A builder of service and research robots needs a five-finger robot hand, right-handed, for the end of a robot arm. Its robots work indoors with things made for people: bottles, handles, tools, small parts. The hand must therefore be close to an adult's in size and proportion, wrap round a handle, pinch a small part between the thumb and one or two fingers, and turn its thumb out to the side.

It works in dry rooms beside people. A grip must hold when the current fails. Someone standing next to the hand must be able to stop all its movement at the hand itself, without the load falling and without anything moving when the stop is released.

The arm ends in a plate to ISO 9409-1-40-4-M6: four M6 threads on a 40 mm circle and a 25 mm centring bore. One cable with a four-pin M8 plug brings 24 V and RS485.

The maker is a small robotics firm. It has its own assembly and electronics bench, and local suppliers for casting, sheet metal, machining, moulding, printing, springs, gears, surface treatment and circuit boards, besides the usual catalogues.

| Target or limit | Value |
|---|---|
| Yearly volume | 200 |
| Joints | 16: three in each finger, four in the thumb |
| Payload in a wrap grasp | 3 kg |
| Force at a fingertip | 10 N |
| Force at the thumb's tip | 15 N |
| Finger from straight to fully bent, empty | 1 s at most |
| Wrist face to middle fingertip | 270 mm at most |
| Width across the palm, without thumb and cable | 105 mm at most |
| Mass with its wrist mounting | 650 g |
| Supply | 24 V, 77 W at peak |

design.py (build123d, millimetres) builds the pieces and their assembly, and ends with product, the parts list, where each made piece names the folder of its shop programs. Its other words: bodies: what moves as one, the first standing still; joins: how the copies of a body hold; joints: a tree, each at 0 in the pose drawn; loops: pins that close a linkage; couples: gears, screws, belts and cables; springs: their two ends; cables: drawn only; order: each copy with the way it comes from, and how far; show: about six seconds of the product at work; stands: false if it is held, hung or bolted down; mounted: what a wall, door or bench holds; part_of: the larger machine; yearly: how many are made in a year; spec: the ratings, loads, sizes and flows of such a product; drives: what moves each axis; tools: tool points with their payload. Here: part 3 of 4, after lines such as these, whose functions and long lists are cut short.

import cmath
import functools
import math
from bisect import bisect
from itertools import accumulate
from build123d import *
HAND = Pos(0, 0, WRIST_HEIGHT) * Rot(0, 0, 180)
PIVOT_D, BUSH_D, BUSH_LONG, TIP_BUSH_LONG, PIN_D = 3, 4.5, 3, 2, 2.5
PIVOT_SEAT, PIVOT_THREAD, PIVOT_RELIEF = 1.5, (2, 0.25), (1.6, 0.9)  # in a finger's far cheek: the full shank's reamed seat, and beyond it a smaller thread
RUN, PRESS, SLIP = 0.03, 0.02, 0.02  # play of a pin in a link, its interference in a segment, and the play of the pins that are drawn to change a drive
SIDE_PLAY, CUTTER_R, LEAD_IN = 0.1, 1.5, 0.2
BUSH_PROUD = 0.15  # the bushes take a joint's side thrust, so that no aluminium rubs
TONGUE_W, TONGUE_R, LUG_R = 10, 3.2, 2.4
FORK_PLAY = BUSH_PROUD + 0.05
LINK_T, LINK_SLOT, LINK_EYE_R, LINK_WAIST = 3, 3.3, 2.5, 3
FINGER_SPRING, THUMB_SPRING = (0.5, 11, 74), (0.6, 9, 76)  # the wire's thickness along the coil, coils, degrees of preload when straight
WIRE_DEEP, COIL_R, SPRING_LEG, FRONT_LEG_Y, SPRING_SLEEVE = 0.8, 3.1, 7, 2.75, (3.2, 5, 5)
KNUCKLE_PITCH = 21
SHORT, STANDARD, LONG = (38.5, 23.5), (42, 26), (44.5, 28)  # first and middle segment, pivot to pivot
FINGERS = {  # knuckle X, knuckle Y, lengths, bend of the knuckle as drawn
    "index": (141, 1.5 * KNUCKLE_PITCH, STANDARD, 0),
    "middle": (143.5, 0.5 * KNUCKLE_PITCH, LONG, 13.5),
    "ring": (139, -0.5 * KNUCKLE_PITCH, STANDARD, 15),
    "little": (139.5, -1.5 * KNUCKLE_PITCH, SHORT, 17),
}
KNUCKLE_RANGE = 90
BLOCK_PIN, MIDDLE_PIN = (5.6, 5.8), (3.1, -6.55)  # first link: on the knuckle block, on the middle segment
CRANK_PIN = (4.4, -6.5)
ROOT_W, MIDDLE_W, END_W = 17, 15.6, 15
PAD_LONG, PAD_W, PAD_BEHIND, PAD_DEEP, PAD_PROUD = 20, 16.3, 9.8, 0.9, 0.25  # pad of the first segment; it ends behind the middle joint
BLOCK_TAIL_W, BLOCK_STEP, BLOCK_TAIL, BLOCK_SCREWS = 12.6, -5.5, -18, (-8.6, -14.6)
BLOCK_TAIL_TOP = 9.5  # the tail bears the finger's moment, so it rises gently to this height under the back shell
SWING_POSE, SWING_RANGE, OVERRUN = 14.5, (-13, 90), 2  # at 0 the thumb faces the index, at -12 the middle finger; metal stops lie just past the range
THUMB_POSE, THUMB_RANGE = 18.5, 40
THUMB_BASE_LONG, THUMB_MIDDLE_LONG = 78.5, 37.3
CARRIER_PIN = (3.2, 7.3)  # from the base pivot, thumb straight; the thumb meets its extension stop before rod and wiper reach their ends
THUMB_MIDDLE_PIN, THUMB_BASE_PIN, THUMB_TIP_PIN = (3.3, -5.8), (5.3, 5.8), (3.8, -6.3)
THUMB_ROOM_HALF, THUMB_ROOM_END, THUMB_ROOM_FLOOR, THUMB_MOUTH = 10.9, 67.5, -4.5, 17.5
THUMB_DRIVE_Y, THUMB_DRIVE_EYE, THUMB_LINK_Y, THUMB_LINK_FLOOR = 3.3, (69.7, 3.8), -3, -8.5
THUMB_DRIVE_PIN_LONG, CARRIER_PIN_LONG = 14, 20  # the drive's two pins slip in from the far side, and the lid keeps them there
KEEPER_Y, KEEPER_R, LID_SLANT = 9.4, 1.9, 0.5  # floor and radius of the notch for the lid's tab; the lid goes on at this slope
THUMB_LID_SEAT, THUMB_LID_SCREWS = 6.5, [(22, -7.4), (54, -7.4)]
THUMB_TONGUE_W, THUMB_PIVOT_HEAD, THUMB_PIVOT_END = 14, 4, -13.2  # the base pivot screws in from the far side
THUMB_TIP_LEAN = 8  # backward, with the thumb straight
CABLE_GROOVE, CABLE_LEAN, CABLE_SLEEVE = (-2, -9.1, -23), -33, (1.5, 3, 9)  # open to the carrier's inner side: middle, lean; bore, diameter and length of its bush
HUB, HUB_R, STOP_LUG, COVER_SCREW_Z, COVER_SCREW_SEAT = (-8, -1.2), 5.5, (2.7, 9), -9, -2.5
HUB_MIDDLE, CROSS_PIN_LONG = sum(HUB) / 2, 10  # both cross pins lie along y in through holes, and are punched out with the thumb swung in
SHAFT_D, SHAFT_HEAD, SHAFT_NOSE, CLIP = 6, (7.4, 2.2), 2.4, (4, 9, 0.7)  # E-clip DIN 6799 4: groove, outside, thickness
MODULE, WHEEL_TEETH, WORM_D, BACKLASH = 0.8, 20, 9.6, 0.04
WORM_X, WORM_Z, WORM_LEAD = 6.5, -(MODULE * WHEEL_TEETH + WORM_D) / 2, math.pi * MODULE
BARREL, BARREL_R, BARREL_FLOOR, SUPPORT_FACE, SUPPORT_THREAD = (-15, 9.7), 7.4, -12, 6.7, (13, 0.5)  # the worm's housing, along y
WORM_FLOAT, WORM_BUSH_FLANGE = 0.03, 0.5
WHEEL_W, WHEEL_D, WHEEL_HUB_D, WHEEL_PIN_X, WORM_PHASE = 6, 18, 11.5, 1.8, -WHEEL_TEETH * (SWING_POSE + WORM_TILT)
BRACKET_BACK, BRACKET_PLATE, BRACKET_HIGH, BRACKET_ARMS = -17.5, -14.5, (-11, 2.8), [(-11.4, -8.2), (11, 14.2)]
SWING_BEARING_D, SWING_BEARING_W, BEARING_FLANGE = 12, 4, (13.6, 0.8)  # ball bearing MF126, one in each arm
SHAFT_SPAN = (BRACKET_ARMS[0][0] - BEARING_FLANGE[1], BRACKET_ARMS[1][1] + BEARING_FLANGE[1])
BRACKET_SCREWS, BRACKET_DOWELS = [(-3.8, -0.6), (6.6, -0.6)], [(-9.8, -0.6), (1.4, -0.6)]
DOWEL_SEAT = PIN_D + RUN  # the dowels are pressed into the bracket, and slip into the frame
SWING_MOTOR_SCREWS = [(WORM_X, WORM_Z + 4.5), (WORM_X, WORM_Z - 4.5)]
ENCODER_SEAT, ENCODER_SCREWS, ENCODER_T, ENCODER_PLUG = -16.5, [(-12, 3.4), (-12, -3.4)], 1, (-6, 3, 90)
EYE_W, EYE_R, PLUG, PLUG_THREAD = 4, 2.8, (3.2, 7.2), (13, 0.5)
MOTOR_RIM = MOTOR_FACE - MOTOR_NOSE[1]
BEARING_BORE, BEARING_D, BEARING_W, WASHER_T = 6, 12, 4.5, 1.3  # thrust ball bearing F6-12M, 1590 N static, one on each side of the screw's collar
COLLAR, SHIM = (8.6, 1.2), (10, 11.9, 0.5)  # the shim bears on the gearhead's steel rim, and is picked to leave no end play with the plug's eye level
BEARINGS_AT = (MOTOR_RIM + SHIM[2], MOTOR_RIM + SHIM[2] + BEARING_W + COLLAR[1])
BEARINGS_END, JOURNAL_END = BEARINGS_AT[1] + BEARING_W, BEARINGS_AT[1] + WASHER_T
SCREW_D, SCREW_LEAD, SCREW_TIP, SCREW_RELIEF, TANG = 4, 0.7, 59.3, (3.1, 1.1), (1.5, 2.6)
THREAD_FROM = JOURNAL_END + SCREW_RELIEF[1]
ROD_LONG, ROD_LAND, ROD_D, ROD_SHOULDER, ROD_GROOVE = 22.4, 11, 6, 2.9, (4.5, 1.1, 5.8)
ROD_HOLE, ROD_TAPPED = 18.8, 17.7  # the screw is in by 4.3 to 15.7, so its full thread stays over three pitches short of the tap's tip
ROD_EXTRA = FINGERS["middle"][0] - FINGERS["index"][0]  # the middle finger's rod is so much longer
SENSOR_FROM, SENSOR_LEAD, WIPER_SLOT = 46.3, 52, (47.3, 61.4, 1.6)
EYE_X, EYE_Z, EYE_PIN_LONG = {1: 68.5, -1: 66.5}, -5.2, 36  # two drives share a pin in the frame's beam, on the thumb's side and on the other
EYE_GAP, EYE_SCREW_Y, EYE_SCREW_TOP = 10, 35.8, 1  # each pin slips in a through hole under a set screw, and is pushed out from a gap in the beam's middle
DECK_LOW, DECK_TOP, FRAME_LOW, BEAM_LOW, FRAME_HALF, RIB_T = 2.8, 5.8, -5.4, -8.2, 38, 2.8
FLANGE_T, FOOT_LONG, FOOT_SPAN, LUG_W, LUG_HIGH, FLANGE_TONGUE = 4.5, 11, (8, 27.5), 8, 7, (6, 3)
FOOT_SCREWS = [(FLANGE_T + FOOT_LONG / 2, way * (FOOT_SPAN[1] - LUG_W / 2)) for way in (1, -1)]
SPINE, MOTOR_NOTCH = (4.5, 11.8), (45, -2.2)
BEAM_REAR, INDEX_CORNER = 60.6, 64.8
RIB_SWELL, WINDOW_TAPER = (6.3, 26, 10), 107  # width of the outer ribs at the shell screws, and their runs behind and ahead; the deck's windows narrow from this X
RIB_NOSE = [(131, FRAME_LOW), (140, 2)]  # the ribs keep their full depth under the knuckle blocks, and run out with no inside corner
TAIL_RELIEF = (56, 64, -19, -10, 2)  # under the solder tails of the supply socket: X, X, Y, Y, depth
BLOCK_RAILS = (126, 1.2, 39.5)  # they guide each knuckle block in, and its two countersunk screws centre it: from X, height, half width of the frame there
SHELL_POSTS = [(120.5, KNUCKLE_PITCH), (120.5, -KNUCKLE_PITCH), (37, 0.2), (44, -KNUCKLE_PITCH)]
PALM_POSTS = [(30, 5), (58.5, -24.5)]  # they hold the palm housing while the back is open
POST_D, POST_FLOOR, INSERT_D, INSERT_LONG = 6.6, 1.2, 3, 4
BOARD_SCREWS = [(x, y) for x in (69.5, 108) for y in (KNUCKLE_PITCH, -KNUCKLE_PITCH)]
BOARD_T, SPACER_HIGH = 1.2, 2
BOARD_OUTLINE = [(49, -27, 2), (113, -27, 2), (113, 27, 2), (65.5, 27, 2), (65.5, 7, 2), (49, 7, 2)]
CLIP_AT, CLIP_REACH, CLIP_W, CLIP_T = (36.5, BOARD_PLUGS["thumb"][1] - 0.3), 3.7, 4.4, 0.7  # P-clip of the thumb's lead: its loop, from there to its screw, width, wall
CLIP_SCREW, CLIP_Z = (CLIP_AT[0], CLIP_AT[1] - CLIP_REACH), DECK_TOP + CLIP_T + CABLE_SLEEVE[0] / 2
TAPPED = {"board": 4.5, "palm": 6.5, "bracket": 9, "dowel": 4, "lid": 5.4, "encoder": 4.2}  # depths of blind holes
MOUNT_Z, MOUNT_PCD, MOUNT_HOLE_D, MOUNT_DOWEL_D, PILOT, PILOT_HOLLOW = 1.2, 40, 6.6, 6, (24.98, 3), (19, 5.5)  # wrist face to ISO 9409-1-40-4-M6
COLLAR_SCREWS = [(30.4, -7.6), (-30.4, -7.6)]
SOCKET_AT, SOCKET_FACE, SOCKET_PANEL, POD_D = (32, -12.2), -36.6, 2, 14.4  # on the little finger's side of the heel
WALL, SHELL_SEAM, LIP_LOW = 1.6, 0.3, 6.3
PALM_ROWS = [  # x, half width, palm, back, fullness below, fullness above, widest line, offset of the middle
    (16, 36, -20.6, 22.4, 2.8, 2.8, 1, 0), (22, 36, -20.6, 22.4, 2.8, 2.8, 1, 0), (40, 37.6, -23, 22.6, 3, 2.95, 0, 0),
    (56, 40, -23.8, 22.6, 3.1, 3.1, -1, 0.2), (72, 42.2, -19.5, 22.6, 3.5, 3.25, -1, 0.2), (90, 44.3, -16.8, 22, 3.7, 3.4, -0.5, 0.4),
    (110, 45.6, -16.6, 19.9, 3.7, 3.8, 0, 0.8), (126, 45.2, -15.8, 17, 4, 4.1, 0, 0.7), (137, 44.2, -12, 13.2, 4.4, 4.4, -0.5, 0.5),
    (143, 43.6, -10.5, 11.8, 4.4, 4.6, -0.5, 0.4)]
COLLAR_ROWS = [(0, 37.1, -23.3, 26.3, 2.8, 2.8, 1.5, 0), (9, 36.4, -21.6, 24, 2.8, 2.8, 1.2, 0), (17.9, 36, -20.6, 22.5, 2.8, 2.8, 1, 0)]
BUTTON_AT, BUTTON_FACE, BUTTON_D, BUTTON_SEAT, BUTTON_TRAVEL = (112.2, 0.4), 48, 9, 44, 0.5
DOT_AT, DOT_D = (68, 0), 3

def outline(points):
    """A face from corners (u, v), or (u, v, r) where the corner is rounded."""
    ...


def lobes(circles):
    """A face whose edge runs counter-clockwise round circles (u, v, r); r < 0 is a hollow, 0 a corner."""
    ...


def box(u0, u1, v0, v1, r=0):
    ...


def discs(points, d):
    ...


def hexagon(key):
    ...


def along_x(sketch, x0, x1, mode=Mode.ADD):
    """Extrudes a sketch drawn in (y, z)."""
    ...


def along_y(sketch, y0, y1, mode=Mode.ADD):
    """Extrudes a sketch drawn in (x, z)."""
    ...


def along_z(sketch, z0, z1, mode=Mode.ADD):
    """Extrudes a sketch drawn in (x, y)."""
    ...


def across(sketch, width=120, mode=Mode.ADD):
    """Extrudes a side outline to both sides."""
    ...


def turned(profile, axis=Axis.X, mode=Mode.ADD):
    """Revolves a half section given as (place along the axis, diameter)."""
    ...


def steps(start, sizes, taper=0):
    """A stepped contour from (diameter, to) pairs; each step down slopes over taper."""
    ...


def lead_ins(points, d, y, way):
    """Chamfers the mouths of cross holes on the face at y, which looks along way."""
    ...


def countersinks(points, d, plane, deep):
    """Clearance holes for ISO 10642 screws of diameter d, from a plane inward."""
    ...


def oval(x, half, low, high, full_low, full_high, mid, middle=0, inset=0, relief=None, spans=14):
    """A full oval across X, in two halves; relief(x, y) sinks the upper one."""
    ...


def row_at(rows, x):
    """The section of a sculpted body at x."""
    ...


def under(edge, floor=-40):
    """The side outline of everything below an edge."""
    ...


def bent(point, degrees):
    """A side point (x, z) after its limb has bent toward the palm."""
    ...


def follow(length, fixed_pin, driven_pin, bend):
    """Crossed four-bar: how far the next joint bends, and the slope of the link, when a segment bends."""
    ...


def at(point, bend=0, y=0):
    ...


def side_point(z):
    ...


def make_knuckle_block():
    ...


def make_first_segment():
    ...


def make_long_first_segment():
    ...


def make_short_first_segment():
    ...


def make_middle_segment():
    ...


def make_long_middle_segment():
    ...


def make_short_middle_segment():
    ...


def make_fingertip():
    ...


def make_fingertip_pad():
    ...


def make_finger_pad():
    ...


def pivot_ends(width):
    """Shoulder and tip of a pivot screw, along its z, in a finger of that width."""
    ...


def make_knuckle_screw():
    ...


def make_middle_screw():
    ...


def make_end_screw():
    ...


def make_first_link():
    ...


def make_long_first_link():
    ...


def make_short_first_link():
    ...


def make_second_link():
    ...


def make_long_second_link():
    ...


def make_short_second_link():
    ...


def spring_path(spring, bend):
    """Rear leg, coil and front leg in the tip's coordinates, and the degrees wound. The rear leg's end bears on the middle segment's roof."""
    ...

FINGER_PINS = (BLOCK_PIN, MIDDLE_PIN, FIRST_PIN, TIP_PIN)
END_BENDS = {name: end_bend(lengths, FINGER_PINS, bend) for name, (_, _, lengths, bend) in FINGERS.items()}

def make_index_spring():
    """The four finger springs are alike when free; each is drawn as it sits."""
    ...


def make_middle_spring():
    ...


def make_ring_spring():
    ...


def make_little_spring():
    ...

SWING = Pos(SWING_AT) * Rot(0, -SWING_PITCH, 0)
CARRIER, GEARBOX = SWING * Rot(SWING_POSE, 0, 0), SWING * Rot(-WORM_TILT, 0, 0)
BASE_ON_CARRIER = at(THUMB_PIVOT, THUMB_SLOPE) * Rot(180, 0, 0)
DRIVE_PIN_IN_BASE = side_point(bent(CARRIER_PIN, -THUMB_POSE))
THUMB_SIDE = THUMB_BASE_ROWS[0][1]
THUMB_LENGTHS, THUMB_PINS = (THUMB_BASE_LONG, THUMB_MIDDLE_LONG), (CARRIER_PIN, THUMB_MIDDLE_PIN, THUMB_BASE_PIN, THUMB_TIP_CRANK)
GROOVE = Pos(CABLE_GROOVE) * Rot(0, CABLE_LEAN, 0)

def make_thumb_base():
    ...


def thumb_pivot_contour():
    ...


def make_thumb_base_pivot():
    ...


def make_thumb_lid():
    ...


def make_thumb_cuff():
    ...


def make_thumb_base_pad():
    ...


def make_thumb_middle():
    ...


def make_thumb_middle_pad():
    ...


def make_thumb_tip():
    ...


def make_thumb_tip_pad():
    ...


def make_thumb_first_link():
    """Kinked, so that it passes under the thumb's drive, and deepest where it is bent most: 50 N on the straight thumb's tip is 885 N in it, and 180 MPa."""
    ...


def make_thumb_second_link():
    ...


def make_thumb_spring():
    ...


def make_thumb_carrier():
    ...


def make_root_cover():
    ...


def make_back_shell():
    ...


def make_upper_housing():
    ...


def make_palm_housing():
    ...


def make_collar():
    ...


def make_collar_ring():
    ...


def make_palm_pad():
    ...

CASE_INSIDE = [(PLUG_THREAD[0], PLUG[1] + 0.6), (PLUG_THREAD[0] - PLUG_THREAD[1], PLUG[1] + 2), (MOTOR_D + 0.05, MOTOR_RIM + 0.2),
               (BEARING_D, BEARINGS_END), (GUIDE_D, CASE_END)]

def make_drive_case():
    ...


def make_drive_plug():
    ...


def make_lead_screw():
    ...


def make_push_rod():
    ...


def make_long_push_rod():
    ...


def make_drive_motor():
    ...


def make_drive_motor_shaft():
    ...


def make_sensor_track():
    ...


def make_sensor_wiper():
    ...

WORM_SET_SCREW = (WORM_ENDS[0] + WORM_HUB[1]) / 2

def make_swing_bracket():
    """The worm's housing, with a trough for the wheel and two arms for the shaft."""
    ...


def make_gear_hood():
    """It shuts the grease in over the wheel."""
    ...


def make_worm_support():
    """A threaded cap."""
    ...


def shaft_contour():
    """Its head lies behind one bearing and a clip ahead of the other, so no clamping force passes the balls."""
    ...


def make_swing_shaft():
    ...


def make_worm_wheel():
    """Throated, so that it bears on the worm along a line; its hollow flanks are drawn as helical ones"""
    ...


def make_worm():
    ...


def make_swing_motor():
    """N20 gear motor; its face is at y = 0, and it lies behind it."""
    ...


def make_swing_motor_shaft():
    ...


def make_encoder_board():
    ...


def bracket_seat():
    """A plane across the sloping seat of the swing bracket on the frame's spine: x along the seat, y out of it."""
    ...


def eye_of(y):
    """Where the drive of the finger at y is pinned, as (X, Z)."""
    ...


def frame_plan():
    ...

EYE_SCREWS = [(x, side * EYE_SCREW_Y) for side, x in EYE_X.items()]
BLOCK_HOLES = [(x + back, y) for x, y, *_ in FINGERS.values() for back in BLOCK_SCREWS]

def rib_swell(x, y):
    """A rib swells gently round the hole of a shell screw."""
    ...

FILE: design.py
def make_frame():
    (rails, rail_high, _), fork, seat = BLOCK_RAILS, EYE_W / 2 + SIDE_PLAY, BLOCK_TAIL_W / 2 + SIDE_PLAY
    with BuildPart() as lanes:  # the drives lie in them, between ribs
        for x, y, *_ in FINGERS.values():
            outward, half, rear = (abs(y) > KNUCKLE_PITCH) * 10, (KNUCKLE_PITCH - RIB_T) / 2, eye_of(y)[0] + EYE_R
            along_z(box(rear, 150, y - half - outward * (y < 0), y + half + outward * (y > 0), 1.6), BEAM_LOW, DECK_LOW)
            low, high, lead = max(y - half + 1, 4 - FRAME_HALF) + 3, min(y + half - 1, FRAME_HALF - 4) - 3, eye_of(y)[0] + SENSOR_LEAD
            along_z(lobes([(rear + 11, low, 3), (WINDOW_TAPER, low, 3), (lead, y, 2), (WINDOW_TAPER, high, 3), (rear + 11, high, 3)]), BEAM_LOW, DECK_TOP)
        along_z([rib_swell(*post) for post in SHELL_POSTS[:2]], BEAM_LOW, DECK_TOP, Mode.SUBTRACT)
    with BuildPart() as beam:  # its four forks take the drives' pull
        along_z([box(x - 3, x + EYE_R, *sorted((EYE_GAP / 2 * side, 50 * side))) for side, x in EYE_X.items()], BEAM_LOW, FRAME_LOW)
        along_z(frame_plan(), BEAM_LOW, FRAME_LOW, Mode.INTERSECT)
    with BuildPart() as bracket_holes:
        along_y(discs(BRACKET_SCREWS, 3), BRACKET_BACK - TAPPED["bracket"], BRACKET_BACK + 1)
        along_y(discs(BRACKET_DOWELS, DOWEL_SEAT), BRACKET_BACK - TAPPED["dowel"], BRACKET_BACK + 1)
    with BuildPart() as frame:
        along_z(frame_plan(), FRAME_LOW, DECK_TOP + rail_high)
        along_z([box(0, rails, -50, 50), *(box(0, 150, y - seat, y + seat) for _, y, *_ in FINGERS.values())], DECK_TOP, 10, Mode.SUBTRACT)
        x, y = SHELL_POSTS[2]
        along_z(outline([(x - 14, SPINE[0]), (x - 10, SPINE[0], 3), (x - 1.3, y - 3.2, 3), (x + 3.2, y - 3.2, 3), (x + 3.2, SPINE[0], 1.6), (x + 6, SPINE[0]), (x, SPINE[0] + 2)]),
                FRAME_LOW, DECK_TOP)
        along_z(lobes([(*CLIP_SCREW, CLIP_W / 2 + 0.2), (x + 2.6, y, 0), (x - 5, y + 1.5, 0)]), DECK_LOW, DECK_TOP)
        along_z(discs(SHELL_POSTS[3:], 6.4), FRAME_LOW, DECK_TOP)
        add(beam.part)
        add(lanes.part, mode=Mode.SUBTRACT)
        along_z([box(eye_of(y)[0] - 5.4, 80, y - fork, y + fork, CUTTER_R) for _, y, *_ in FINGERS.values()], BEAM_LOW, EYE_Z + EYE_R + 0.4, Mode.SUBTRACT)
        along_z(box(EYE_X[-1] - 3.2, EYE_X[1] + 3.2, -EYE_GAP / 2, EYE_GAP / 2, 1.6), BEAM_LOW, EYE_Z + 2, Mode.SUBTRACT)
        across(under(RIB_NOSE, BEAM_LOW), mode=Mode.SUBTRACT)
        along_z(box(MOTOR_NOTCH[0], BEAM_REAR, 0, 16), FRAME_LOW, MOTOR_NOTCH[1], Mode.SUBTRACT)
        along_z(box(*TAIL_RELIEF[:4], 2.6), DECK_TOP - TAIL_RELIEF[4], DECK_TOP, Mode.SUBTRACT)
        for side, x in EYE_X.items():
            along_y(discs([(x, EYE_Z)], PIVOT_D + SLIP), *sorted((0, side * FRAME_HALF)), Mode.SUBTRACT)
            lead_ins([(x, EYE_Z)], PIVOT_D + SLIP, side * FRAME_HALF, side)
        along_z(discs(EYE_SCREWS, 2), EYE_Z, EYE_SCREW_TOP, Mode.SUBTRACT)
        along_z(discs(EYE_SCREWS, 2.2), EYE_SCREW_TOP, DECK_TOP, Mode.SUBTRACT)
        along_z(discs(SHELL_POSTS, 2.2) + discs([*BLOCK_HOLES, CLIP_SCREW], 2) + discs(FOOT_SCREWS, 4.2), FRAME_LOW, DECK_TOP, Mode.SUBTRACT)
        along_z(discs(BOARD_SCREWS, 2), DECK_TOP - TAPPED["board"], DECK_TOP, Mode.SUBTRACT)
        along_z(discs(PALM_POSTS, 2), FRAME_LOW, FRAME_LOW + TAPPED["palm"], Mode.SUBTRACT)
        extrude(bracket_seat() * box(-19.6, 17.6, 0, 20, 3.1), 12, both=True, mode=Mode.SUBTRACT)
        add(GEARBOX * bracket_holes.part, mode=Mode.SUBTRACT)
    return frame.part


MOUNT_HOLES = [side_point(cmath.rect(MOUNT_PCD / 2, math.radians(45 + 90 * k)) + 1j * MOUNT_Z) for k in range(4)]
MOUNT_DOWEL = (MOUNT_PCD / 2, MOUNT_Z)
WRIST_FACE = Plane((0, 0, 0), x_dir=(0, 1, 0), z_dir=(-1, 0, 0))  # looks toward the arm; its v is the hand's -Z


def make_wrist_flange():
    """It is bolted to the arm first, with the collar on it. The frame's feet then slide in beside its tongue, and two screws draw them against its lugs."""
    (high, long), half = FLANGE_TONGUE, FOOT_SPAN[0] - 0.03
    with BuildPart() as flange:
        extrude(Face(oval(0, *row_at(COLLAR_ROWS, FLANGE_T)[1:], inset=WALL + 0.25, spans=28)), FLANGE_T, dir=(1, 0, 0))
        along_x(discs([(0, MOUNT_Z)], PILOT[0]), -PILOT[1], 0)
        chamfer(flange.faces().sort_by(Axis.X)[0].edges(), 0.5)
        along_x(box(-half, half, -high / 2, high / 2), FLANGE_T, FLANGE_T + long)
        chamfer(flange.faces().sort_by(Axis.X)[-1].edges(), 0.6)
        along_x([box(y - LUG_W / 2, y + LUG_W / 2, DECK_TOP, DECK_TOP + LUG_HIGH) for _, y in FOOT_SCREWS], FLANGE_T, FLANGE_T + FOOT_LONG)
        chamfer(flange.edges().group_by(Axis.X)[-1], 0.6)
        along_x(discs([(0, MOUNT_Z)], PILOT_HOLLOW[0]), -PILOT[1], PILOT_HOLLOW[1] - PILOT[1], Mode.SUBTRACT)
        along_x(discs(MOUNT_HOLES, MOUNT_HOLE_D) + discs([MOUNT_DOWEL], MOUNT_DOWEL_D), 0, FLANGE_T, Mode.SUBTRACT)
        along_z(discs(FOOT_SCREWS, 4), DECK_TOP, DECK_TOP + LUG_HIGH, Mode.SUBTRACT)
        countersinks([(y, -z) for y, z in COLLAR_SCREWS], 2, WRIST_FACE, FLANGE_T)
    return flange.part


def make_main_board():
    with BuildPart() as board:
        along_z(outline(BOARD_OUTLINE), 0, BOARD_T)
        with Locations(*BOARD_SCREWS):
            Hole(1.1)
    return board.part


# ---------------------------------------------------------------- bought parts


def sleeve(bore, d, length):
    with BuildPart() as part:
        turned([(0, bore), (0, d), (length, d), (length, bore)], Axis.Z)
    return part.part


def dowel(d, length):
    """ISO 8734, hardened."""
    with BuildPart() as pin:
        turned([(0, 0), (0, 0.8 * d), (0.1 * d, d), (length - 0.1 * d, d), (length, 0.8 * d), (length, 0)], Axis.Z)
    return pin.part


def socket_screw(d, length, head):
    """A screw with a hexagon socket, along -z; head is its contour above the shank."""
    top = head[-1][0]
    with BuildPart() as screw:
        turned([(-length, 0), (-length, 0.77 * d), (0.12 * d - length, d), *head, (top, 0)], Axis.Z)
        key = {1.6: 1.5, 2: 1.5, 3: 2.5, 4: 3}[d] if top else {2: 1.3, 3: 2}[d] if head[-1][1] > d else {2: 0.9, 3: 1.5}[d]
        along_z(hexagon(key), top - 0.45 * d, top, Mode.SUBTRACT)
    return screw.part


def cap_screw(d, length):
    head = {1.6: 3, 2: 3.8, 3: 5.5, 4: 7}[d]
    return socket_screw(d, length, [(0, d), (0, head), (0.9 * d, head), (d, head - 0.15 * d)])


def sunk_screw(d, length):
    return socket_screw(d, length, [(-0.62 * d, d), (0, 2.24 * d)])


def set_screw(d, length):
    return socket_screw(d, length, [(0, d)])


def make_insert():
    with BuildPart() as insert:
        turned([(0, 2), (0, INSERT_D), (-INSERT_LONG, INSERT_D), (-INSERT_LONG, 2)], Axis.Z)
    return insert.part


def make_worm_bush():
    with BuildPart() as bush:
        turned([(WORM_BUSH_FLANGE, 3.04), (WORM_BUSH_FLANGE, 5.5), (0, 5.5), (0, BUSH_D), (-2, BUSH_D), (-2, 3.04)], Axis.Z)
    return bush.part


def make_housing_washer():
    """The standing washer of a thrust bearing, with its balls and cage."""
    cage = BEARING_W - WASHER_T - 0.02
    with BuildPart() as washer:
        turned([*steps(0, [(BEARING_D, WASHER_T), (BEARING_D - 0.6, cage)]), (cage, BEARING_BORE + 0.2), (0, BEARING_BORE + 0.2)], Axis.Z)
    return washer.part


def make_flanged_outer_ring():
    with BuildPart() as ring:
        turned([*steps(0, [BEARING_FLANGE, (SWING_BEARING_D, SWING_BEARING_W - 0.15)]), (SWING_BEARING_W, SWING_BEARING_D - 0.3),
                *reversed(steps(0, [(10.4, 0.3), (7.8, SWING_BEARING_W - 0.3), (10.4, SWING_BEARING_W)]))], Axis.Z)
    return ring.part


def make_shaft_clip():
    groove, d, thick = CLIP
    with BuildPart() as clip:
        along_z(discs([(0, 0)], d), 0, thick)
        Hole(groove / 2)
        along_z(box(0, d, -0.4 * groove, 0.4 * groove), 0, thick, Mode.SUBTRACT)
    return clip.part


def make_socket_nut():
    with BuildPart() as nut:
        extrude(hexagon(11), 2.4, dir=(0, 0, 1))
        Hole(4)
    return nut.part


def make_cable_sleeve():
    """Rubber, slit along its side. It goes on the lead first, and grips it; it is drawn as the lead stretches it."""
    bore, d, long = CABLE_SLEEVE
    with BuildPart() as lining:
        turned([(-long / 2, bore), (-long / 2, d), (long / 2, d), (long / 2, bore)], Axis.Z)
        along_z(box(-0.05, 0.05, 0, d), -long, long, Mode.SUBTRACT)
    return lining.part


def make_cable_clip():
    """Its loop lies along x, and is drawn shut round the lead by the screw through its two tabs."""
    bore = CABLE_SLEEVE[0]
    loop = [(0, CLIP_T + bore / 2)]
    with BuildPart() as clip:
        along_z(lobes([(0, -CLIP_REACH, CLIP_W / 2), (CLIP_W / 2, 0, 0), (-CLIP_W / 2, 0, 0)]), 0, 2 * CLIP_T)
        along_x(discs(loop, bore + 2 * CLIP_T), -CLIP_W / 2, CLIP_W / 2)
        along_x(discs(loop, bore), -CLIP_W, CLIP_W, Mode.SUBTRACT)
        with Locations((0, -CLIP_REACH)):
            Hole(1.1)
    return clip.part


def make_button_body():
    """Panel push button, along z from the shell's outer face."""
    seat = BUTTON_SEAT - BUTTON_FACE
    with BuildPart() as body:
        turned([(seat - 4, 0), *steps(seat - 4, [(BUTTON_D, seat - 1.2), (BUTTON_D + 2, seat), (BUTTON_D, 0), (BUTTON_D + 2.4, 0.4)]), (0.9, BUTTON_D + 1),
                (0.9, 7.7), (-2.5, 7.7), (-2.5, 0)], Axis.Z)
    return body.part


def make_button_cap():
    with BuildPart() as cap:
        turned([(BUTTON_TRAVEL - 2.5, 0), (BUTTON_TRAVEL - 2.5, 7.6), (0.5, 7.6), (0.8, 6.6), (0.8, 0)], Axis.Z)
    return cap.part


def make_light_pipe():
    with BuildPart() as pipe:
        along_z(discs([(0, 0)], DOT_D), -12.2, 0)
    return pipe.part


def make_wrist_socket():
    """Four-pin M8 receptacle to IEC 61076-2-104, along z from the inside of its panel. Past the nut, 6.6 of its M8 x 1 thread is free for the cable's coupling."""
    with BuildPart() as socket:
        turned([(-7, 0), *steps(-7, [(6.4, -3), (10.2, 0), (8, 11)]), (11, 5.6), (4, 5.6), (4, 0)], Axis.Z)
        along_z(discs([(-1.7, -0.5), (1.7, -0.5), (-1.1, 1.45), (1.1, 1.45)], 1), 4, 10)
        along_z([box(-6, 6, 4.5, 6), box(-6, 6, -6, -4.5)], -3, 0, Mode.SUBTRACT)
    return socket.part


# ---------------------------------------------------------------- where everything stands

TO_X, TO_Y = Rot(0, 90, 0), Rot(-90, 0, 0)  # turn a part's z along x, along y
FLIP = Rot(180, 0, 0)


def link_at(frame, y=0):
    """A flat link's place: its thickness lies across the limb."""
    return frame * Pos(0, y + LINK_T / 2, 0) * Rot(90, 0, 0)


def pin_at(frame, point, length, y=0):
    return frame * at(point, y=y - length / 2) * TO_Y


def bushes_at(frame, point, width, long=BUSH_LONG):
    return [frame * at(point, y=y) * TO_Y for y in (-width / 2 - BUSH_PROUD, width / 2 + BUSH_PROUD - long)]


def drive_between(frame, eye, pin, y=0, extra=0):
    """Frames of a linear drive's case and rod, from its rear eye to the pin that it moves."""
    reach = pin - complex(*eye)
    case = frame * at(eye, -math.degrees(cmath.phase(reach)), y)
    return {"case": case, "rod": case * Pos(abs(reach) - extra, 0, 0), "extra": extra}


def chain(root, bend, lengths, pins):
    """Frames of three segments and their two links, when the first has bent."""
    (second_bend, slope), first = follow(lengths[0], *pins[:2], bend), root * Rot(0, bend, 0)
    third_bend, second_slope = follow(lengths[1], *pins[2:], second_bend)
    second = first * at((lengths[0], 0), second_bend)
    return {"root": root, "first": first, "second": second, "third": second * at((lengths[1], 0), third_bend), "lengths": lengths, "bend": bend, "pins": pins,
            "link": root * at(pins[0], bend + slope), "second link": first * Pos(lengths[0], 0, 0) * at(pins[2], second_bend + second_slope)}


def finger(x, y, lengths, bend):
    root, eye = HAND * Pos(x, y, 0), (eye_of(y)[0] - x, EYE_Z)
    return chain(root, bend, lengths, FINGER_PINS) | drive_between(root, eye, bent(CRANK_PIN, bend), extra=ROD_EXTRA * (lengths == LONG))


fingers = [finger(*sizes) for sizes in FINGERS.values()]
swing, carrier, gearbox = HAND * SWING, HAND * CARRIER, HAND * GEARBOX
thumb = chain(carrier * BASE_ON_CARRIER * Rot(0, -THUMB_POSE, 0), THUMB_POSE, THUMB_LENGTHS, THUMB_PINS)
thumb |= {"third": thumb["third"] * Rot(0, -THUMB_TIP_LEAN, 0), "pins": (*thumb["pins"][:3], THUMB_TIP_PIN)}
thumb |= drive_between(thumb["first"], THUMB_DRIVE_EYE, complex(*DRIVE_PIN_IN_BASE), THUMB_DRIVE_Y)
digits = [*fingers, thumb]
worm = gearbox * Pos(WORM_X, 0, WORM_Z)
wheel = carrier * Pos(WORM_X, 0, 0) * Rot(0, -90, 0) * FLIP
encoder = swing * Plane.YZ.offset(ENCODER_SEAT - ENCODER_T).location
button = HAND * at(BUTTON_AT, y=BUTTON_FACE) * TO_Y
BOARD_Z = DECK_TOP + SPACER_HIGH
socket = HAND * at(SOCKET_AT, y=SOCKET_FACE + SOCKET_PANEL) * TO_Y * FLIP
bearings = [d["case"] * place for d in digits for place in (Pos(BEARINGS_AT[0], 0, 0) * TO_X, Pos(BEARINGS_END, 0, 0) * TO_X * FLIP)]
swing_bearings = [swing * Pos(SHAFT_SPAN[0], 0, 0) * TO_X, swing * Pos(SHAFT_SPAN[1], 0, 0) * TO_X * FLIP]


def sized(lengths, frame):
    return [f[frame] for f in fingers if f["lengths"] == lengths]


def copies(piece, places):
    return [place * piece for place in places]


if __name__ == "__main__":
    assembly = Compound(children=[
        HAND * make_frame(),  # Frame-1
        HAND * make_wrist_flange(),  # Wrist flange-1
        HAND * make_back_shell(),  # Back shell-1
        HAND * make_upper_housing(),  # Upper housing-1
        HAND * make_palm_housing(),  # Palm housing-1
        HAND * make_palm_pad(),  # Palm pad-1
        HAND * make_collar(),  # Collar-1
        HAND * make_collar_ring(),  # Collar ring-1
        HAND * Pos(0, 0, BOARD_Z) * make_main_board(),  # Main board-1
        *copies(make_knuckle_block(), [f["root"] for f in fingers]),  # Knuckle block
        *copies(make_first_segment(), sized(STANDARD, "first")),  # First segment
        *copies(make_long_first_segment(), sized(LONG, "first")),  # Long first segment
        *copies(make_short_first_segment(), sized(SHORT, "first")),  # Short first segment
        *copies(make_middle_segment(), sized(STANDARD, "second")),  # Middle segment
        *copies(make_long_middle_segment(), sized(LONG, "second")),  # Long middle segment
        *copies(make_short_middle_segment(), sized(SHORT, "second")),  # Short middle segment
        *copies(make_fingertip(), [f["third"] for f in fingers]),  # Fingertip
        *copies(make_fingertip_pad(), [f["third"] for f in fingers]),  # Fingertip pad
        *copies(make_finger_pad(), [f["first"] * Pos(f["lengths"][0] - PAD_BEHIND - PAD_LONG, 0, 0) for f in fingers]),  # Finger pad
        *copies(make_first_link(), map(link_at, sized(STANDARD, "link"))),  # First link
        *copies(make_long_first_link(), map(link_at, sized(LONG, "link"))),  # Long first link
        *copies(make_short_first_link(), map(link_at, sized(SHORT, "link"))),  # Short first link
        *copies(make_second_link(), map(link_at, sized(STANDARD, "second link"))),  # Second link
        *copies(make_long_second_link(), map(link_at, sized(LONG, "second link"))),  # Long second link
        *copies(make_short_second_link(), map(link_at, sized(SHORT, "second link"))),  # Short second link
        fingers[0]["third"] * make_index_spring(),  # Index spring-1
        fingers[1]["third"] * make_middle_spring(),  # Middle spring-1
        fingers[2]["third"] * make_ring_spring(),  # Ring spring-1
        fingers[3]["third"] * make_little_spring(),  # Little spring-1
        thumb["third"] * make_thumb_spring(),  # Thumb spring-1
        *copies(sleeve(*SPRING_SLEEVE), [pin_at(d["third"], (0, 0), SPRING_SLEEVE[2]) for d in digits]),  # Spring sleeve
        carrier * make_thumb_carrier(),  # Thumb carrier-1
        carrier * GROOVE * make_cable_sleeve(),  # Cable bush-1
        HAND * Pos(*CLIP_AT, DECK_TOP) * make_cable_clip(),  # Cable clip-1
        HAND * Pos(*CLIP_SCREW, DECK_TOP + 2 * CLIP_T) * cap_screw(2, 4),  # Clip screw-1
        carrier * make_root_cover(),  # Root cover-1
        thumb["first"] * make_thumb_base(),  # Thumb base-1
        thumb["first"] * make_thumb_lid(),  # Thumb lid-1
        thumb["first"] * make_thumb_cuff(),  # Thumb cuff-1
        thumb["first"] * make_thumb_base_pad(),  # Thumb base pad-1
        thumb["second"] * make_thumb_middle(),  # Thumb middle-1
        thumb["second"] * make_thumb_middle_pad(),  # Thumb middle pad-1
        thumb["third"] * make_thumb_tip(),  # Thumb tip-1
        thumb["third"] * make_thumb_tip_pad(),  # Thumb tip pad-1
        link_at(thumb["link"], THUMB_LINK_Y) * make_thumb_first_link(),  # Thumb first link-1
        link_at(thumb["second link"]) * make_thumb_second_link(),  # Thumb second link-1
        *copies(make_drive_case(), [d["case"] for d in digits]),  # Drive case
        *copies(make_drive_plug(), [d["case"] for d in digits]),  # Drive plug
        *copies(make_lead_screw(), [d["case"] for d in digits]),  # Lead screw
        *copies(make_drive_motor(), [f["case"] for f in fingers]),  # Finger motor
        *copies(make_drive_motor_shaft(), [f["case"] for f in fingers]),  # Finger motor shaft
        thumb["case"] * make_drive_motor(),  # Thumb motor-1
        thumb["case"] * make_drive_motor_shaft(),  # Thumb motor shaft-1
        *copies(make_sensor_track(), [d["case"] for d in digits]),  # Sensor track
        *copies(make_sensor_wiper(), [d["rod"] for d in digits]),  # Sensor wiper
        *copies(make_push_rod(), [d["rod"] for d in digits if not d["extra"]]),  # Push rod
        *copies(make_long_push_rod(), sized(LONG, "rod")),  # Long push rod
        *copies(make_housing_washer(), bearings),  # Housing washer
        *copies(sleeve(BEARING_BORE, BEARING_D - 0.2, WASHER_T), [place * Pos(0, 0, BEARING_W - WASHER_T) for place in bearings]),  # Shaft washer
        *copies(sleeve(*SHIM), [d["case"] * Pos(MOTOR_RIM, 0, 0) * TO_X for d in digits]),  # Shim
        gearbox * make_swing_bracket(),  # Swing bracket-1
        gearbox * make_gear_hood(),  # Gear hood-1
        *copies(make_flanged_outer_ring(), swing_bearings),  # Swing outer ring
        *copies(sleeve(SHAFT_D, 7.7, SWING_BEARING_W), swing_bearings),  # Swing inner ring
        worm * Pos(0, SUPPORT_FACE, 0) * TO_Y * make_worm_support(),  # Worm support-1
        carrier * make_swing_shaft(),  # Swing shaft-1
        wheel * make_worm_wheel(),  # Worm wheel-1
        worm * Rot(0, -90, 0) * TO_Y * make_worm(),  # Worm-1
        worm * Pos(0, BARREL[0], 0) * make_swing_motor(),  # Swing motor-1
        worm * Pos(0, BARREL[0], 0) * make_swing_motor_shaft(),  # Swing motor shaft-1
        *copies(make_worm_bush(), [worm * Pos(0, BARREL_FLOOR, 0) * TO_Y, worm * Pos(0, SUPPORT_FACE, 0) * TO_Y * FLIP]),  # Worm bush
        encoder * make_encoder_board(),  # Encoder board-1
        carrier * Pos(shaft_contour()[0][0], 0, 0) * TO_X * dowel(4, 1.5),  # Encoder magnet-1
        carrier * Pos(SHAFT_SPAN[1], 0, 0) * TO_X * make_shaft_clip(),  # Shaft clip-1
        *copies(dowel(PIN_D, CROSS_PIN_LONG), [pin_at(carrier, (x, 0), CROSS_PIN_LONG) for x in (HUB_MIDDLE, WHEEL_PIN_X)]),  # Cross pin
        *copies(set_screw(2, 3), [worm * Pos(0, WORM_SET_SCREW, 4), *(HAND * Pos(x, y, EYE_Z + PIVOT_D / 2 + 3) for x, y in EYE_SCREWS)]),  # Set screw
        *copies(make_knuckle_screw(), [f["first"] * Pos(0, ROOT_W / 2, 0) * TO_Y for f in fingers]),  # Knuckle screw
        *copies(make_middle_screw(), [f["second"] * Pos(0, MIDDLE_W / 2, 0) * TO_Y for f in fingers]),  # Middle screw
        *copies(make_end_screw(), [f["third"] * Pos(0, END_W / 2, 0) * TO_Y for f in fingers]),  # End screw
        *copies(sleeve(PIVOT_D + RUN, BUSH_D, BUSH_LONG), [
            *(place for f in fingers for frame in ("root", "second") for place in bushes_at(f[frame], (0, 0), TONGUE_W)),
            *bushes_at(thumb["root"], (0, 0), 2 * (THUMB_ROOM_HALF - FORK_PLAY)), *bushes_at(thumb["first"], (THUMB_BASE_LONG, 0), THUMB_TONGUE_W)]),  # Bush
        *copies(sleeve(PIVOT_D + RUN, BUSH_D, TIP_BUSH_LONG), [place for d in digits for place in bushes_at(d["third"], (0, 0), TONGUE_W, TIP_BUSH_LONG)]),  # Tip bush
        *copies(dowel(PIN_D, 16), [*(pin_at(f["root"], BLOCK_PIN, 16) for f in fingers), pin_at(thumb["second"], THUMB_MIDDLE_PIN, 16, 0.8)]),  # Long pin
        *copies(dowel(PIN_D, 14), [pin_at(d["second link"], (0, 0), 14) for d in digits]),  # Link pin
        thumb["root"] * at(CARRIER_PIN, y=FORK_PLAY - THUMB_ROOM_HALF) * TO_Y * dowel(PIN_D, CARRIER_PIN_LONG),  # Carrier pin-1
        *copies(dowel(PIN_D, 10), [pin_at(d["third"], d["pins"][3], 10) for d in digits]),  # Tip pin
        *copies(dowel(PIN_D, 10), [pin_at(f[frame], point, 10) for f in fingers for frame, point in (("second", MIDDLE_PIN), ("first", CRANK_PIN))]),  # Short pin
        *copies(dowel(PIVOT_D, EYE_PIN_LONG), [pin_at(HAND, eye_of(side), EYE_PIN_LONG, side * (FRAME_HALF - EYE_PIN_LONG / 2)) for side in EYE_X]),  # Eye pin
        thumb["first"] * at(THUMB_DRIVE_EYE, y=KEEPER_Y - SIDE_PLAY - THUMB_DRIVE_PIN_LONG) * TO_Y * dowel(PIVOT_D, THUMB_DRIVE_PIN_LONG),  # Thumb drive pin-1
        thumb["first"] * Pos(0, THUMB_SIDE, 0) * TO_Y * make_thumb_base_pivot(),  # Thumb base pivot-1
        pin_at(thumb["second"], (0, 0), 18) * dowel(PIVOT_D, 18),  # Thumb middle pivot-1
        pin_at(thumb["third"], (0, 0), 16) * dowel(PIVOT_D, 16),  # Thumb tip pivot-1
        *copies(dowel(PIN_D, 6), [pin_at(gearbox, point, 6, BRACKET_BACK) for point in BRACKET_DOWELS]),  # Bracket dowel
        *copies(sunk_screw(2, 6), [HAND * Pos(x, y, BLOCK_TAIL_TOP) for x, y in BLOCK_HOLES]),  # Block screw
        *copies(cap_screw(3, 8), [gearbox * at(point, y=BRACKET_PLATE) * TO_Y for point in BRACKET_SCREWS]),  # Bracket screw
        *copies(cap_screw(1.6, 3), [gearbox * at(point, y=BARREL_FLOOR - 1.7) * TO_Y for point in SWING_MOTOR_SCREWS]),  # Motor screw
        *copies(cap_screw(1.6, 4), [encoder * Pos(*point) * FLIP for point in ENCODER_SCREWS]),  # Encoder screw
        *copies(sleeve(2.2, 4, SPACER_HIGH), [HAND * Pos(x, y, DECK_TOP) for x, y in BOARD_SCREWS]),  # Board spacer
        *copies(cap_screw(2, 6), [HAND * Pos(x, y, BOARD_Z + BOARD_T) for x, y in BOARD_SCREWS]),  # Board screw

        *copies(cap_screw(2, 6), [thumb["first"] * Pos(x, y, THUMB_LID_SEAT + 2) for x, y in THUMB_LID_SCREWS]),  # Lid screw
        *copies(cap_screw(2, 16), [HAND * Pos(x, y, FRAME_LOW - POST_FLOOR) * FLIP for x, y in SHELL_POSTS]),  # Shell screw
        carrier * at((HUB_MIDDLE, COVER_SCREW_Z), y=COVER_SCREW_SEAT) * TO_Y * FLIP * cap_screw(2, 12),  # Cover screw-1
        *copies(make_insert(), [*(HAND * Pos(x, y, DECK_TOP) * FLIP for x, y in SHELL_POSTS), carrier * at((HUB_MIDDLE, COVER_SCREW_Z), y=HUB_R) * TO_Y * FLIP,
                                *(HAND * Pos(FLANGE_T, y, z) * TO_X * FLIP for y, z in COLLAR_SCREWS)]),  # Insert
        *copies(cap_screw(2, 6), [HAND * Pos(x, y, FRAME_LOW - POST_FLOOR) * FLIP for x, y in PALM_POSTS]),  # Palm screw
        *copies(cap_screw(4, 20), [HAND * Pos(x, y, FRAME_LOW) * FLIP for x, y in FOOT_SCREWS]),  # Flange screw
        *copies(sunk_screw(2, 8), [HAND * Pos(0, y, z) * TO_X * FLIP for y, z in COLLAR_SCREWS]),  # Collar screw
        socket * make_wrist_socket(),  # Wrist socket-1
        socket * Pos(0, 0, SOCKET_PANEL) * make_socket_nut(),  # Socket nut-1
        button * make_button_body(),  # Button body-1
        button * make_button_cap(),  # Button cap-1
        HAND * Pos(*DOT_AT, row_at(PALM_ROWS, DOT_AT[0])[3]) * make_light_pipe(),  # Light pipe-1
    ])


# ---------------------------------------------------------------- product


def spot(frame, x=0, y=0, z=0):
    return [round(v, 4) for v in (frame * Pos(x, y, z)).position]


def way(frame, x=0, y=0, z=0):
    return [round(v, 6) for v in ((frame * Pos(x, y, z)).position - frame.position).normalized()]


def numbered(name, *numbers):
    return [f"{name}-{n}" for n in numbers]


def made(names, material, finish, **more):
    return {name: {"folder": name.lower().replace(" ", "_"), "material": material, "finish": finish, **more} for name in names}


def thread(male, d, pitch, start, end):
    return [{"male": male, "d": d, "pitch": pitch, "from": start, "to": end}]


ALUMINIUM, GREY = "aluminium 6061-T6", "#707070 paint"
TEMPERED = "stainless steel 420"  # bar bought quenched and tempered, 500 MPa yield
FINGER_MOTOR = "coreless gear motor 12 x 30 with tang shaft, 24 V 1.57 A stall, 30000 rpm, planetary 25:1, 0.24 N m stall"
THUMB_MOTOR = "coreless gear motor 12 x 30 with tang shaft, 24 V 1.57 A stall, 30000 rpm, two-stage planetary 49:1, 0.47 N m stall"
SWING_MOTOR = "N20 gear motor 12 V 0.7 A stall, 100:1, 300 rpm, 0.16 N m stall, D shaft 3 x 10"
SENSOR, BUTTON = "slide potentiometer 10k, 12 mm travel", "panel push button 9 mm, latching, normally closed, 24 V 50 mA"
THRUST_BEARING, SWING_BEARING = "thrust ball bearing F6-12M 6 x 12 x 4.5", "flanged ball bearing MF126ZZ 6 x 12 x 4"
pieces = {
    **made([f"{size}{kind} segment".capitalize() for size in ("", "long ", "short ") for kind in ("first", "middle")], ALUMINIUM, "aluminium"),
    **made(["Fingertip", "Thumb base", "Thumb middle", "Thumb tip", "Wrist flange"], ALUMINIUM, "aluminium"),
    **made(["Frame", "Knuckle block"], "aluminium 7075-T6", "aluminium"),
    **made(["Worm support"], "aluminium 7075-T6", "aluminium", threads=thread(True, *SUPPORT_THREAD, [0, 0, 0], [0, 0, BARREL[1] - SUPPORT_FACE])),
    **made(["Swing bracket"], ALUMINIUM, "#303030 anodised", threads=thread(False, *SUPPORT_THREAD, [WORM_X, BARREL[1], WORM_Z], [WORM_X, SUPPORT_FACE - 1, WORM_Z])),
    **made([f"{name} spring".capitalize() for name in [*FINGERS, "thumb"]], "spring steel", "steel"),
    **made(["Thumb carrier"], "aluminium 7075-T6", "#303030 anodised"),
    **made([f"{size}{kind} link".capitalize() for size in ("", "long ", "short ", "thumb ") for kind in ("first", "second")], "stainless steel 304", "stainless steel"),
    **made(["Back shell", "Thumb lid"], "PA12", "#d4d5d7 paint"),
    **made(["Upper housing", "Palm housing", "Collar", "Collar ring", "Root cover"], "PA12", GREY),
    **made(["Thumb cuff", "Gear hood"], "PA12", "#303030 paint"),
    **made(["Finger pad", "Fingertip pad", "Thumb base pad", "Thumb middle pad", "Thumb tip pad", "Palm pad"], "rubber NBR", "black rubber"),
    **made(["Drive case"], ALUMINIUM, "aluminium", threads=thread(False, *PLUG_THREAD, [PLUG[0], 0, 0], [CASE_INSIDE[0][1], 0, 0])),
    **made(["Drive plug"], "aluminium 7075-T6", "aluminium", threads=thread(True, *PLUG_THREAD, [PLUG[0], 0, 0], [PLUG[1], 0, 0])),
    **made(["Lead screw"], TEMPERED, "stainless steel", threads=thread(True, SCREW_D, SCREW_LEAD, [THREAD_FROM, 0, 0], [SCREW_TIP, 0, 0])),
    **made(["Push rod", "Long push rod"], "phosphor bronze", "nickel", threads=thread(False, SCREW_D, SCREW_LEAD, [-ROD_LONG, 0, 0], [ROD_TAPPED - ROD_LONG, 0, 0])),
    **made(["Worm"], TEMPERED, "stainless steel"),
    **made(["Swing shaft"], "stainless steel 316", "stainless steel"),  # not magnetic, so it leaves the encoder its field
    **{name: made([name], TEMPERED, "stainless steel", threads=thread(True, *PIVOT_THREAD, [0, 0, shoulder - PIVOT_RELIEF[1]], [0, 0, tip]))[name]
       for name, (shoulder, tip) in (("Knuckle screw", pivot_ends(ROOT_W)), ("Middle screw", pivot_ends(MIDDLE_W)), ("End screw", pivot_ends(END_W)))},
    **made(["Thumb base pivot"], TEMPERED, "stainless steel", threads=thread(True, THUMB_PIVOT_HEAD, 0.5, [0, 0, 0], [0, 0, thumb_pivot_contour()[2][0]])),
    **made(["Main board", "Encoder board"], "FR4", "green"),
    **{name + part: {"bought": motor, "finish": "steel", "material": "steel", "grams": grams}
       for name, motor in (("Finger motor", FINGER_MOTOR), ("Thumb motor", THUMB_MOTOR)) for part, grams in (("", 15), (" shaft", 0.3))},
    "Swing motor": {"bought": SWING_MOTOR, "finish": "brass", "material": "steel", "grams": 9,
                    "threads": [t for _, z in SWING_MOTOR_SCREWS for t in thread(False, 1.6, 0.35, [0, 0, z - WORM_Z], [0, -2.6, z - WORM_Z])]},
    "Swing motor shaft": {"bought": SWING_MOTOR, "finish": "steel", "material": "steel", "grams": 0.7},
    "Swing outer ring": {"bought": SWING_BEARING, "finish": "steel", "material": "steel", "grams": 1.4},
    "Swing inner ring": {"bought": SWING_BEARING, "finish": "steel", "material": "steel", "grams": 0.5},
    "Housing washer": {"bought": THRUST_BEARING, "finish": "steel", "material": "steel", "grams": 1.4},
    "Shaft washer": {"bought": THRUST_BEARING, "finish": "steel", "material": "steel", "grams": 0.8},
    "Shim": {"bought": "shim ring 10 x 12, 0.5 to 0.8 thick", "finish": "steel", "material": "steel", "grams": 0.1},
    "Worm wheel": {"bought": "throated worm wheel CuAl10Ni5Fe4, module 0.8, 20 teeth, one start, right hand, bore 6", "finish": "bronze", "material": "bronze", "grams": 12},
    "Sensor track": {"bought": SENSOR, "finish": "black plastic", "material": "PBT-GF30", "grams": 0.3},
    "Sensor wiper": {"bought": SENSOR, "finish": "white plastic", "material": "PA6", "grams": 0.02},
    "Button body": {"bought": BUTTON, "finish": "aluminium", "material": "aluminium", "grams": 1.5},
    "Button cap": {"bought": BUTTON, "finish": "aluminium", "material": "aluminium", "grams": 0.3},
    "Wrist socket": {"bought": "M8 rear-mounted panel socket, 4 pins, 30 V 4 A", "finish": "nickel", "material": "brass", "grams": 5, "threads": thread(True, 8, 1, [0, 0, 0], [0, 0, 11])},
    "Socket nut": {"bought": "panel nut M8 x 1", "finish": "nickel", "material": "brass", "grams": 1, "threads": thread(False, 8, 1, [0, 0, 0], [0, 0, 2.4])},
    "Encoder magnet": {"bought": "NdFeB disc magnet 4 x 1.5, magnetised across its diameter", "finish": "nickel", "material": "steel", "grams": 0.14},
    "Light pipe": {"bought": "light pipe 3 x 12", "finish": "white plastic", "material": "PC", "grams": 0.1},
    "Bush": {"bought": "wrapped PTFE-lined plain bearing bush 3 x 4.5 x 3", "finish": "bronze", "material": "bronze", "grams": 0.2},
    "Tip bush": {"bought": "wrapped PTFE-lined plain bearing bush 3 x 4.5 x 2", "finish": "bronze", "material": "bronze", "grams": 0.14},
    "Spring sleeve": {"bought": "nylon spacer 3.2 x 5 x 5", "finish": "white plastic", "material": "PA6", "grams": 0.07},
    "Worm bush": {"bought": "flanged sintered bronze bearing bush 3 x 4.5 x 2.5", "finish": "bronze", "material": "bronze", "grams": 0.2},
    "Board spacer": {"bought": "nylon spacer 2.2 x 4 x 2", "finish": "white plastic", "material": "PA6", "grams": 0.02},
    "Cable bush": {"bought": "slit rubber cable sleeve 1.3 x 3 x 9", "finish": "black rubber", "material": "rubber CR", "grams": 0.07},
    "Cable clip": {"bought": "nylon P-clip cable clamp for 1.5 mm cable, M2 hole", "finish": "white plastic", "material": "PA6", "grams": 0.05},
    **{name: {"bought": f"hardened dowel pin ISO 8734, {d} m6 x {length}", "finish": "steel", "material": "bearing steel 100Cr6", "grams": round(0.0061 * d * d * length, 2)}
       for name, d, length in (("Long pin", PIN_D, 16), ("Link pin", PIN_D, 14), ("Tip pin", PIN_D, 10), ("Short pin", PIN_D, 10), ("Cross pin", PIN_D, CROSS_PIN_LONG),
                               ("Bracket dowel", PIN_D, 6), ("Eye pin", PIVOT_D, EYE_PIN_LONG), ("Thumb drive pin", PIVOT_D, THUMB_DRIVE_PIN_LONG),
                               ("Carrier pin", PIN_D, CARRIER_PIN_LONG), ("Thumb middle pivot", PIVOT_D, 18), ("Thumb tip pivot", PIVOT_D, 16))},
    **{name: {"bought": standard} for name, standard in {
        "Shaft clip": "DIN6799 4", "Insert": "INSERT M2x4", "Set screw": "ISO4026 M2x3", "Block screw": "ISO10642 M2x6",
        "Bracket screw": "ISO4762 M3x8", "Motor screw": "ISO4762 M1.6x3", "Encoder screw": "ISO4762 M1.6x4", "Board screw": "ISO4762 M2x6", "Lid screw": "ISO4762 M2x6",
        "Clip screw": "ISO4762 M2x4",
        "Palm screw": "ISO4762 M2x6", "Cover screw": "ISO4762 M2x12", "Shell screw": "ISO4762 M2x16", "Flange screw": "ISO4762 M4x20", "Collar screw": "ISO10642 M2x8"}.items()},
}

bodies, joins, joints, loops, couples, drives, springs = {"palm": ["Frame-1"]}, [], [], [], [], [], []


def put(names, frame, x=0, y=0, z=0, travel=25):
    """One step of the order: these copies come from that side of a frame."""
    return {"put": names if isinstance(names, list) else [names], "from": way(frame, x, y, z), "travel": travel}


def group(name, first, *steps):
    return {"group": name, "steps": [{"put": [first]}, *steps]}


def hinge(name, on, moves, frame, axis=(0, 1, 0), **more):
    joints.append({"name": name, "type": "hinge", "on": on, "moves": moves, "at": spot(frame), "axis": way(frame, *axis), **more})


def pinned(first, second, frame):
    loops.append({"between": [first, second], "at": spot(frame), "axis": way(frame, y=1)})


def bushed(piece, pair, frame, kind="Bush"):
    """Presses a pair of bushes into a tongue; gives the bushes and the two steps."""
    bushes = numbered(kind, 2 * pair - 1, 2 * pair)
    joins.extend([bush, piece, "press"] for bush in bushes)  # bushes, the worm's too, are sold oversize for an H7 seat and drawn as fitted
    return [piece, *bushes], [put(bushes[0], frame, y=-1, travel=6), put(bushes[1], frame, y=1, travel=6)]


def sprung(name, n, digit, spring, bend):
    """Seats a digit's opening spring; gives the step that puts it on its sleeve."""
    (rear, _, front, _), copy, frame = spring_path(spring, bend), f"{name} spring-1".capitalize(), digit["third"]
    springs.append({"copy": copy, "from": [f"{name} middle", spot(frame, *rear @ 0)], "to": [f"{name} tip", spot(frame, *front @ 1)]})
    bodies[f"{name} tip"] += [copy, f"Spring sleeve-{n}"]
    return group(f"{name} spring", copy, put(f"Spring sleeve-{n}", frame, y=1, travel=8))


def linear_drive(name, n, digit, on, moves, motor, shaft):
    """Bodies, joints and order of assembly of one drive, which hangs on one body and pushes another."""
    case, screw, rod, frame = f"{name} drive", f"{name} screw", f"{name} rod", digit["case"]
    standing, turning = numbered("Housing washer", 2 * n - 1, 2 * n), numbered("Shaft washer", 2 * n - 1, 2 * n)
    nut = "Long push rod-1" if digit["extra"] else f"Push rod-{sum(not d['extra'] for d in digits[:n])}"
    bodies[case] = [f"Drive case-{n}", f"Drive plug-{n}", motor, f"Sensor track-{n}", f"Shim-{n}", *standing]
    bodies[screw] = [f"Lead screw-{n}", shaft, *turning]
    bodies[rod] = [nut, f"Sensor wiper-{n}"]
    # The motor is bonded into the plug with its lead through, and the two are screwed in as one. Retaining compound then locks motor and thread in the case.
    joins.extend([part, f"Drive case-{n}", "glue"] for part in (motor, f"Drive plug-{n}", f"Sensor track-{n}"))
    joins.extend([[motor, f"Drive plug-{n}", "glue"], [f"Sensor wiper-{n}", nut, "glue"], *([washer, f"Lead screw-{n}", "glue"] for washer in turning)])
    hinge(f"{name} drive eye", on, case, frame)
    hinge(f"{name} motor", case, screw, frame, (1, 0, 0))
    joints.append({"name": f"{name} stroke", "type": "slide", "on": case, "moves": rod, "at": spot(digit["rod"]), "axis": way(frame, x=1)})
    pinned(rod, moves, digit["rod"] * Pos(digit["extra"], 0, 0))
    couples.append({"follows": f"{name} motor", "drive": f"{name} stroke", "ratio": -360 / SCREW_LEAD, "between": [f"Lead screw-{n}", nut]})
    return [group(screw, f"Lead screw-{n}", put([standing[0], turning[0]], frame, x=-1, travel=8), put([standing[1], turning[1]], frame, x=1)),
            group(f"{name} motor", f"Drive plug-{n}", put([motor, shaft], frame, x=1, travel=8)),
            group(case, f"Drive case-{n}", put(f"@{screw}", frame, x=-1, travel=62), put(f"Shim-{n}", frame, x=-1, travel=40),
                  put(f"@{name} motor", frame, x=-1, travel=40), put(nut, frame, x=1, travel=20),
                  put([f"Sensor track-{n}", f"Sensor wiper-{n}"], frame, z=1, travel=6))]


def linked(name, digit, root, names, full, y=0):
    """The three joints of a digit and its two crossed links."""
    first, second, third, link, second_link = (f"{name} {part}" for part in ("first", "middle", "tip", "link", "second link"))
    hinge(names[0], root, first, digit["first"], range=[-digit["bend"], full - digit["bend"]])
    hinge(names[1], first, second, digit["second"])
    hinge(names[2], second, third, digit["third"])
    hinge(f"{name} link pin", root, link, digit["link"] * Pos(0, y, 0))
    hinge(f"{name} second link pin", first, second_link, digit["second link"])
    pinned(link, second, digit["second"] * at(digit["pins"][1], y=y))
    pinned(second_link, third, digit["third"] * at(digit["pins"][3]))


# No drive has a brake: its screw or worm locks itself
order, taken = [], []
for n, (name, f) in enumerate(zip(FINGERS, fingers), 1):
    size = {SHORT: "short ", STANDARD: "", LONG: "long "}[f["lengths"]]
    taken.append(size)
    first, second, link, second_link = (f"{size}{part}-{taken.count(size)}".capitalize() for part in ("first segment", "middle segment", "first link", "second link"))
    knuckle_screw, middle_screw, end_screw = (f"{joint} screw-{n}" for joint in ("Knuckle", "Middle", "End"))
    motor = [f"Finger motor-{n}", f"Finger motor shaft-{n}"]
    middle_pin, crank_pin = numbered("Short pin", 2 * n - 1, 2 * n)
    block, block_steps = bushed(f"Knuckle block-{n}", 2 * n - 1, f["root"])
    middle, middle_steps = bushed(second, 2 * n, f["second"])
    tip, tip_steps = bushed(f"Fingertip-{n}", n, f["third"], "Tip bush")
    bodies |= {f"{name} first": [first, f"Finger pad-{n}", knuckle_screw, middle_screw, crank_pin, f"Link pin-{n}"], f"{name} middle": [*middle, middle_pin, end_screw],
               f"{name} tip": [*tip, f"Fingertip pad-{n}", f"Tip pin-{n}"], f"{name} link": [link], f"{name} second link": [second_link]}
    joins += [[f"Long pin-{n}", block[0], "press"], [f"Link pin-{n}", first, "press"], [crank_pin, first, "press"], [middle_pin, second, "press"],
              [f"Tip pin-{n}", tip[0], "press"], [f"Finger pad-{n}", first, "glue"], [f"Fingertip pad-{n}", tip[0], "glue"]]
    joins += [[knuckle_screw, first, "glue"], [middle_screw, first, "glue"], [end_screw, second, "glue"]]  # a thread lock that a screwdriver undoes
    linked(name, f, "palm", [f"{name} knuckle", f"{name} middle joint", f"{name} end joint"], KNUCKLE_RANGE)
    drives.append({"joint": f"{name} knuckle", "by": motor, "rated": 0.7, "peak": 2, "speed": 115, "brake": True})
    near = {"frame": f["root"], "y": 1, "travel": 18}
    order += [*linear_drive(name, n, f, "palm", f"{name} first", *motor), sprung(name, n, f, FINGER_SPRING, END_BENDS[name]),
              group(f"{name} block", block[0], *block_steps),
              group(f"{name} tip", tip[0], *tip_steps, put(f"Fingertip pad-{n}", f["third"], z=-1, travel=10), put(f"@{name} spring", f["third"], x=-1, travel=12),
                    put(second_link, f["second link"], x=-0.3, z=-1, travel=10), put(f"Tip pin-{n}", **near)),
              group(f"{name} middle", second, *middle_steps, put(link, f["link"], z=-1, travel=12), put(middle_pin, **near),
                    put(f"@{name} tip", f["second"], x=1, z=-0.9, travel=35), put(end_screw, **near)),
              group(name, first, put(f"@{name} middle", f["first"], x=1, z=-0.9, travel=50), put([middle_screw, f"Link pin-{n}"], **near),
                    put(f"@{name} block", f["first"], x=-1, z=0.3), put([knuckle_screw, f"Long pin-{n}"], **near), put(f"Finger pad-{n}", f["first"], z=-1, travel=10),
                    put(f"@{name} drive", f["case"], x=-1, travel=15), put(crank_pin, **near))]

# The thumb: its carrier swings on the worm wheel, and its drive lies in the base segment
foot, foot_steps = bushed("Thumb carrier-1", 9, thumb["root"])
base, base_steps = bushed("Thumb base-1", 10, thumb["first"])
tip, tip_steps = bushed("Thumb tip-1", 5, thumb["third"], "Tip bush")
bodies |= {
    "carrier": [*foot, "Cable bush-1", "Root cover-1", "Insert-5", "Cover screw-1", "Carrier pin-1", "Swing shaft-1", "Worm wheel-1", "Encoder magnet-1", "Shaft clip-1",
                *numbered("Cross pin", 1, 2), *numbered("Swing inner ring", 1, 2)],
    "worm": ["Worm-1", "Swing motor shaft-1", "Set screw-1"],
    "thumb first": [*base, "Thumb lid-1", "Thumb cuff-1", "Thumb base pad-1", "Thumb base pivot-1", "Thumb drive pin-1", "Link pin-5", *numbered("Lid screw", 1, 2)],
    "thumb middle": ["Thumb middle-1", "Thumb middle pad-1", "Thumb middle pivot-1", "Thumb tip pivot-1", "Long pin-5"],
    "thumb tip": [*tip, "Thumb tip pad-1", "Tip pin-5"], "thumb link": ["Thumb first link-1"], "thumb second link": ["Thumb second link-1"], "button": ["Button cap-1"]}
hinge("thumb swing", "palm", "carrier", swing, (1, 0, 0), range=[end - SWING_POSE for end in SWING_RANGE])
hinge("swing motor", "palm", "worm", worm)
couples.append({"follows": "swing motor", "drive": "thumb swing", "ratio": -WHEEL_TEETH, "between": ["Worm-1", "Worm wheel-1"]})
linked("thumb", thumb, "carrier", ["thumb base joint", "thumb middle joint", "thumb end joint"], THUMB_RANGE, THUMB_LINK_Y)
joints.append({"name": "button", "type": "slide", "on": "palm", "moves": "button", "at": spot(button), "axis": way(button, z=-1), "range": [0, BUTTON_TRAVEL]})
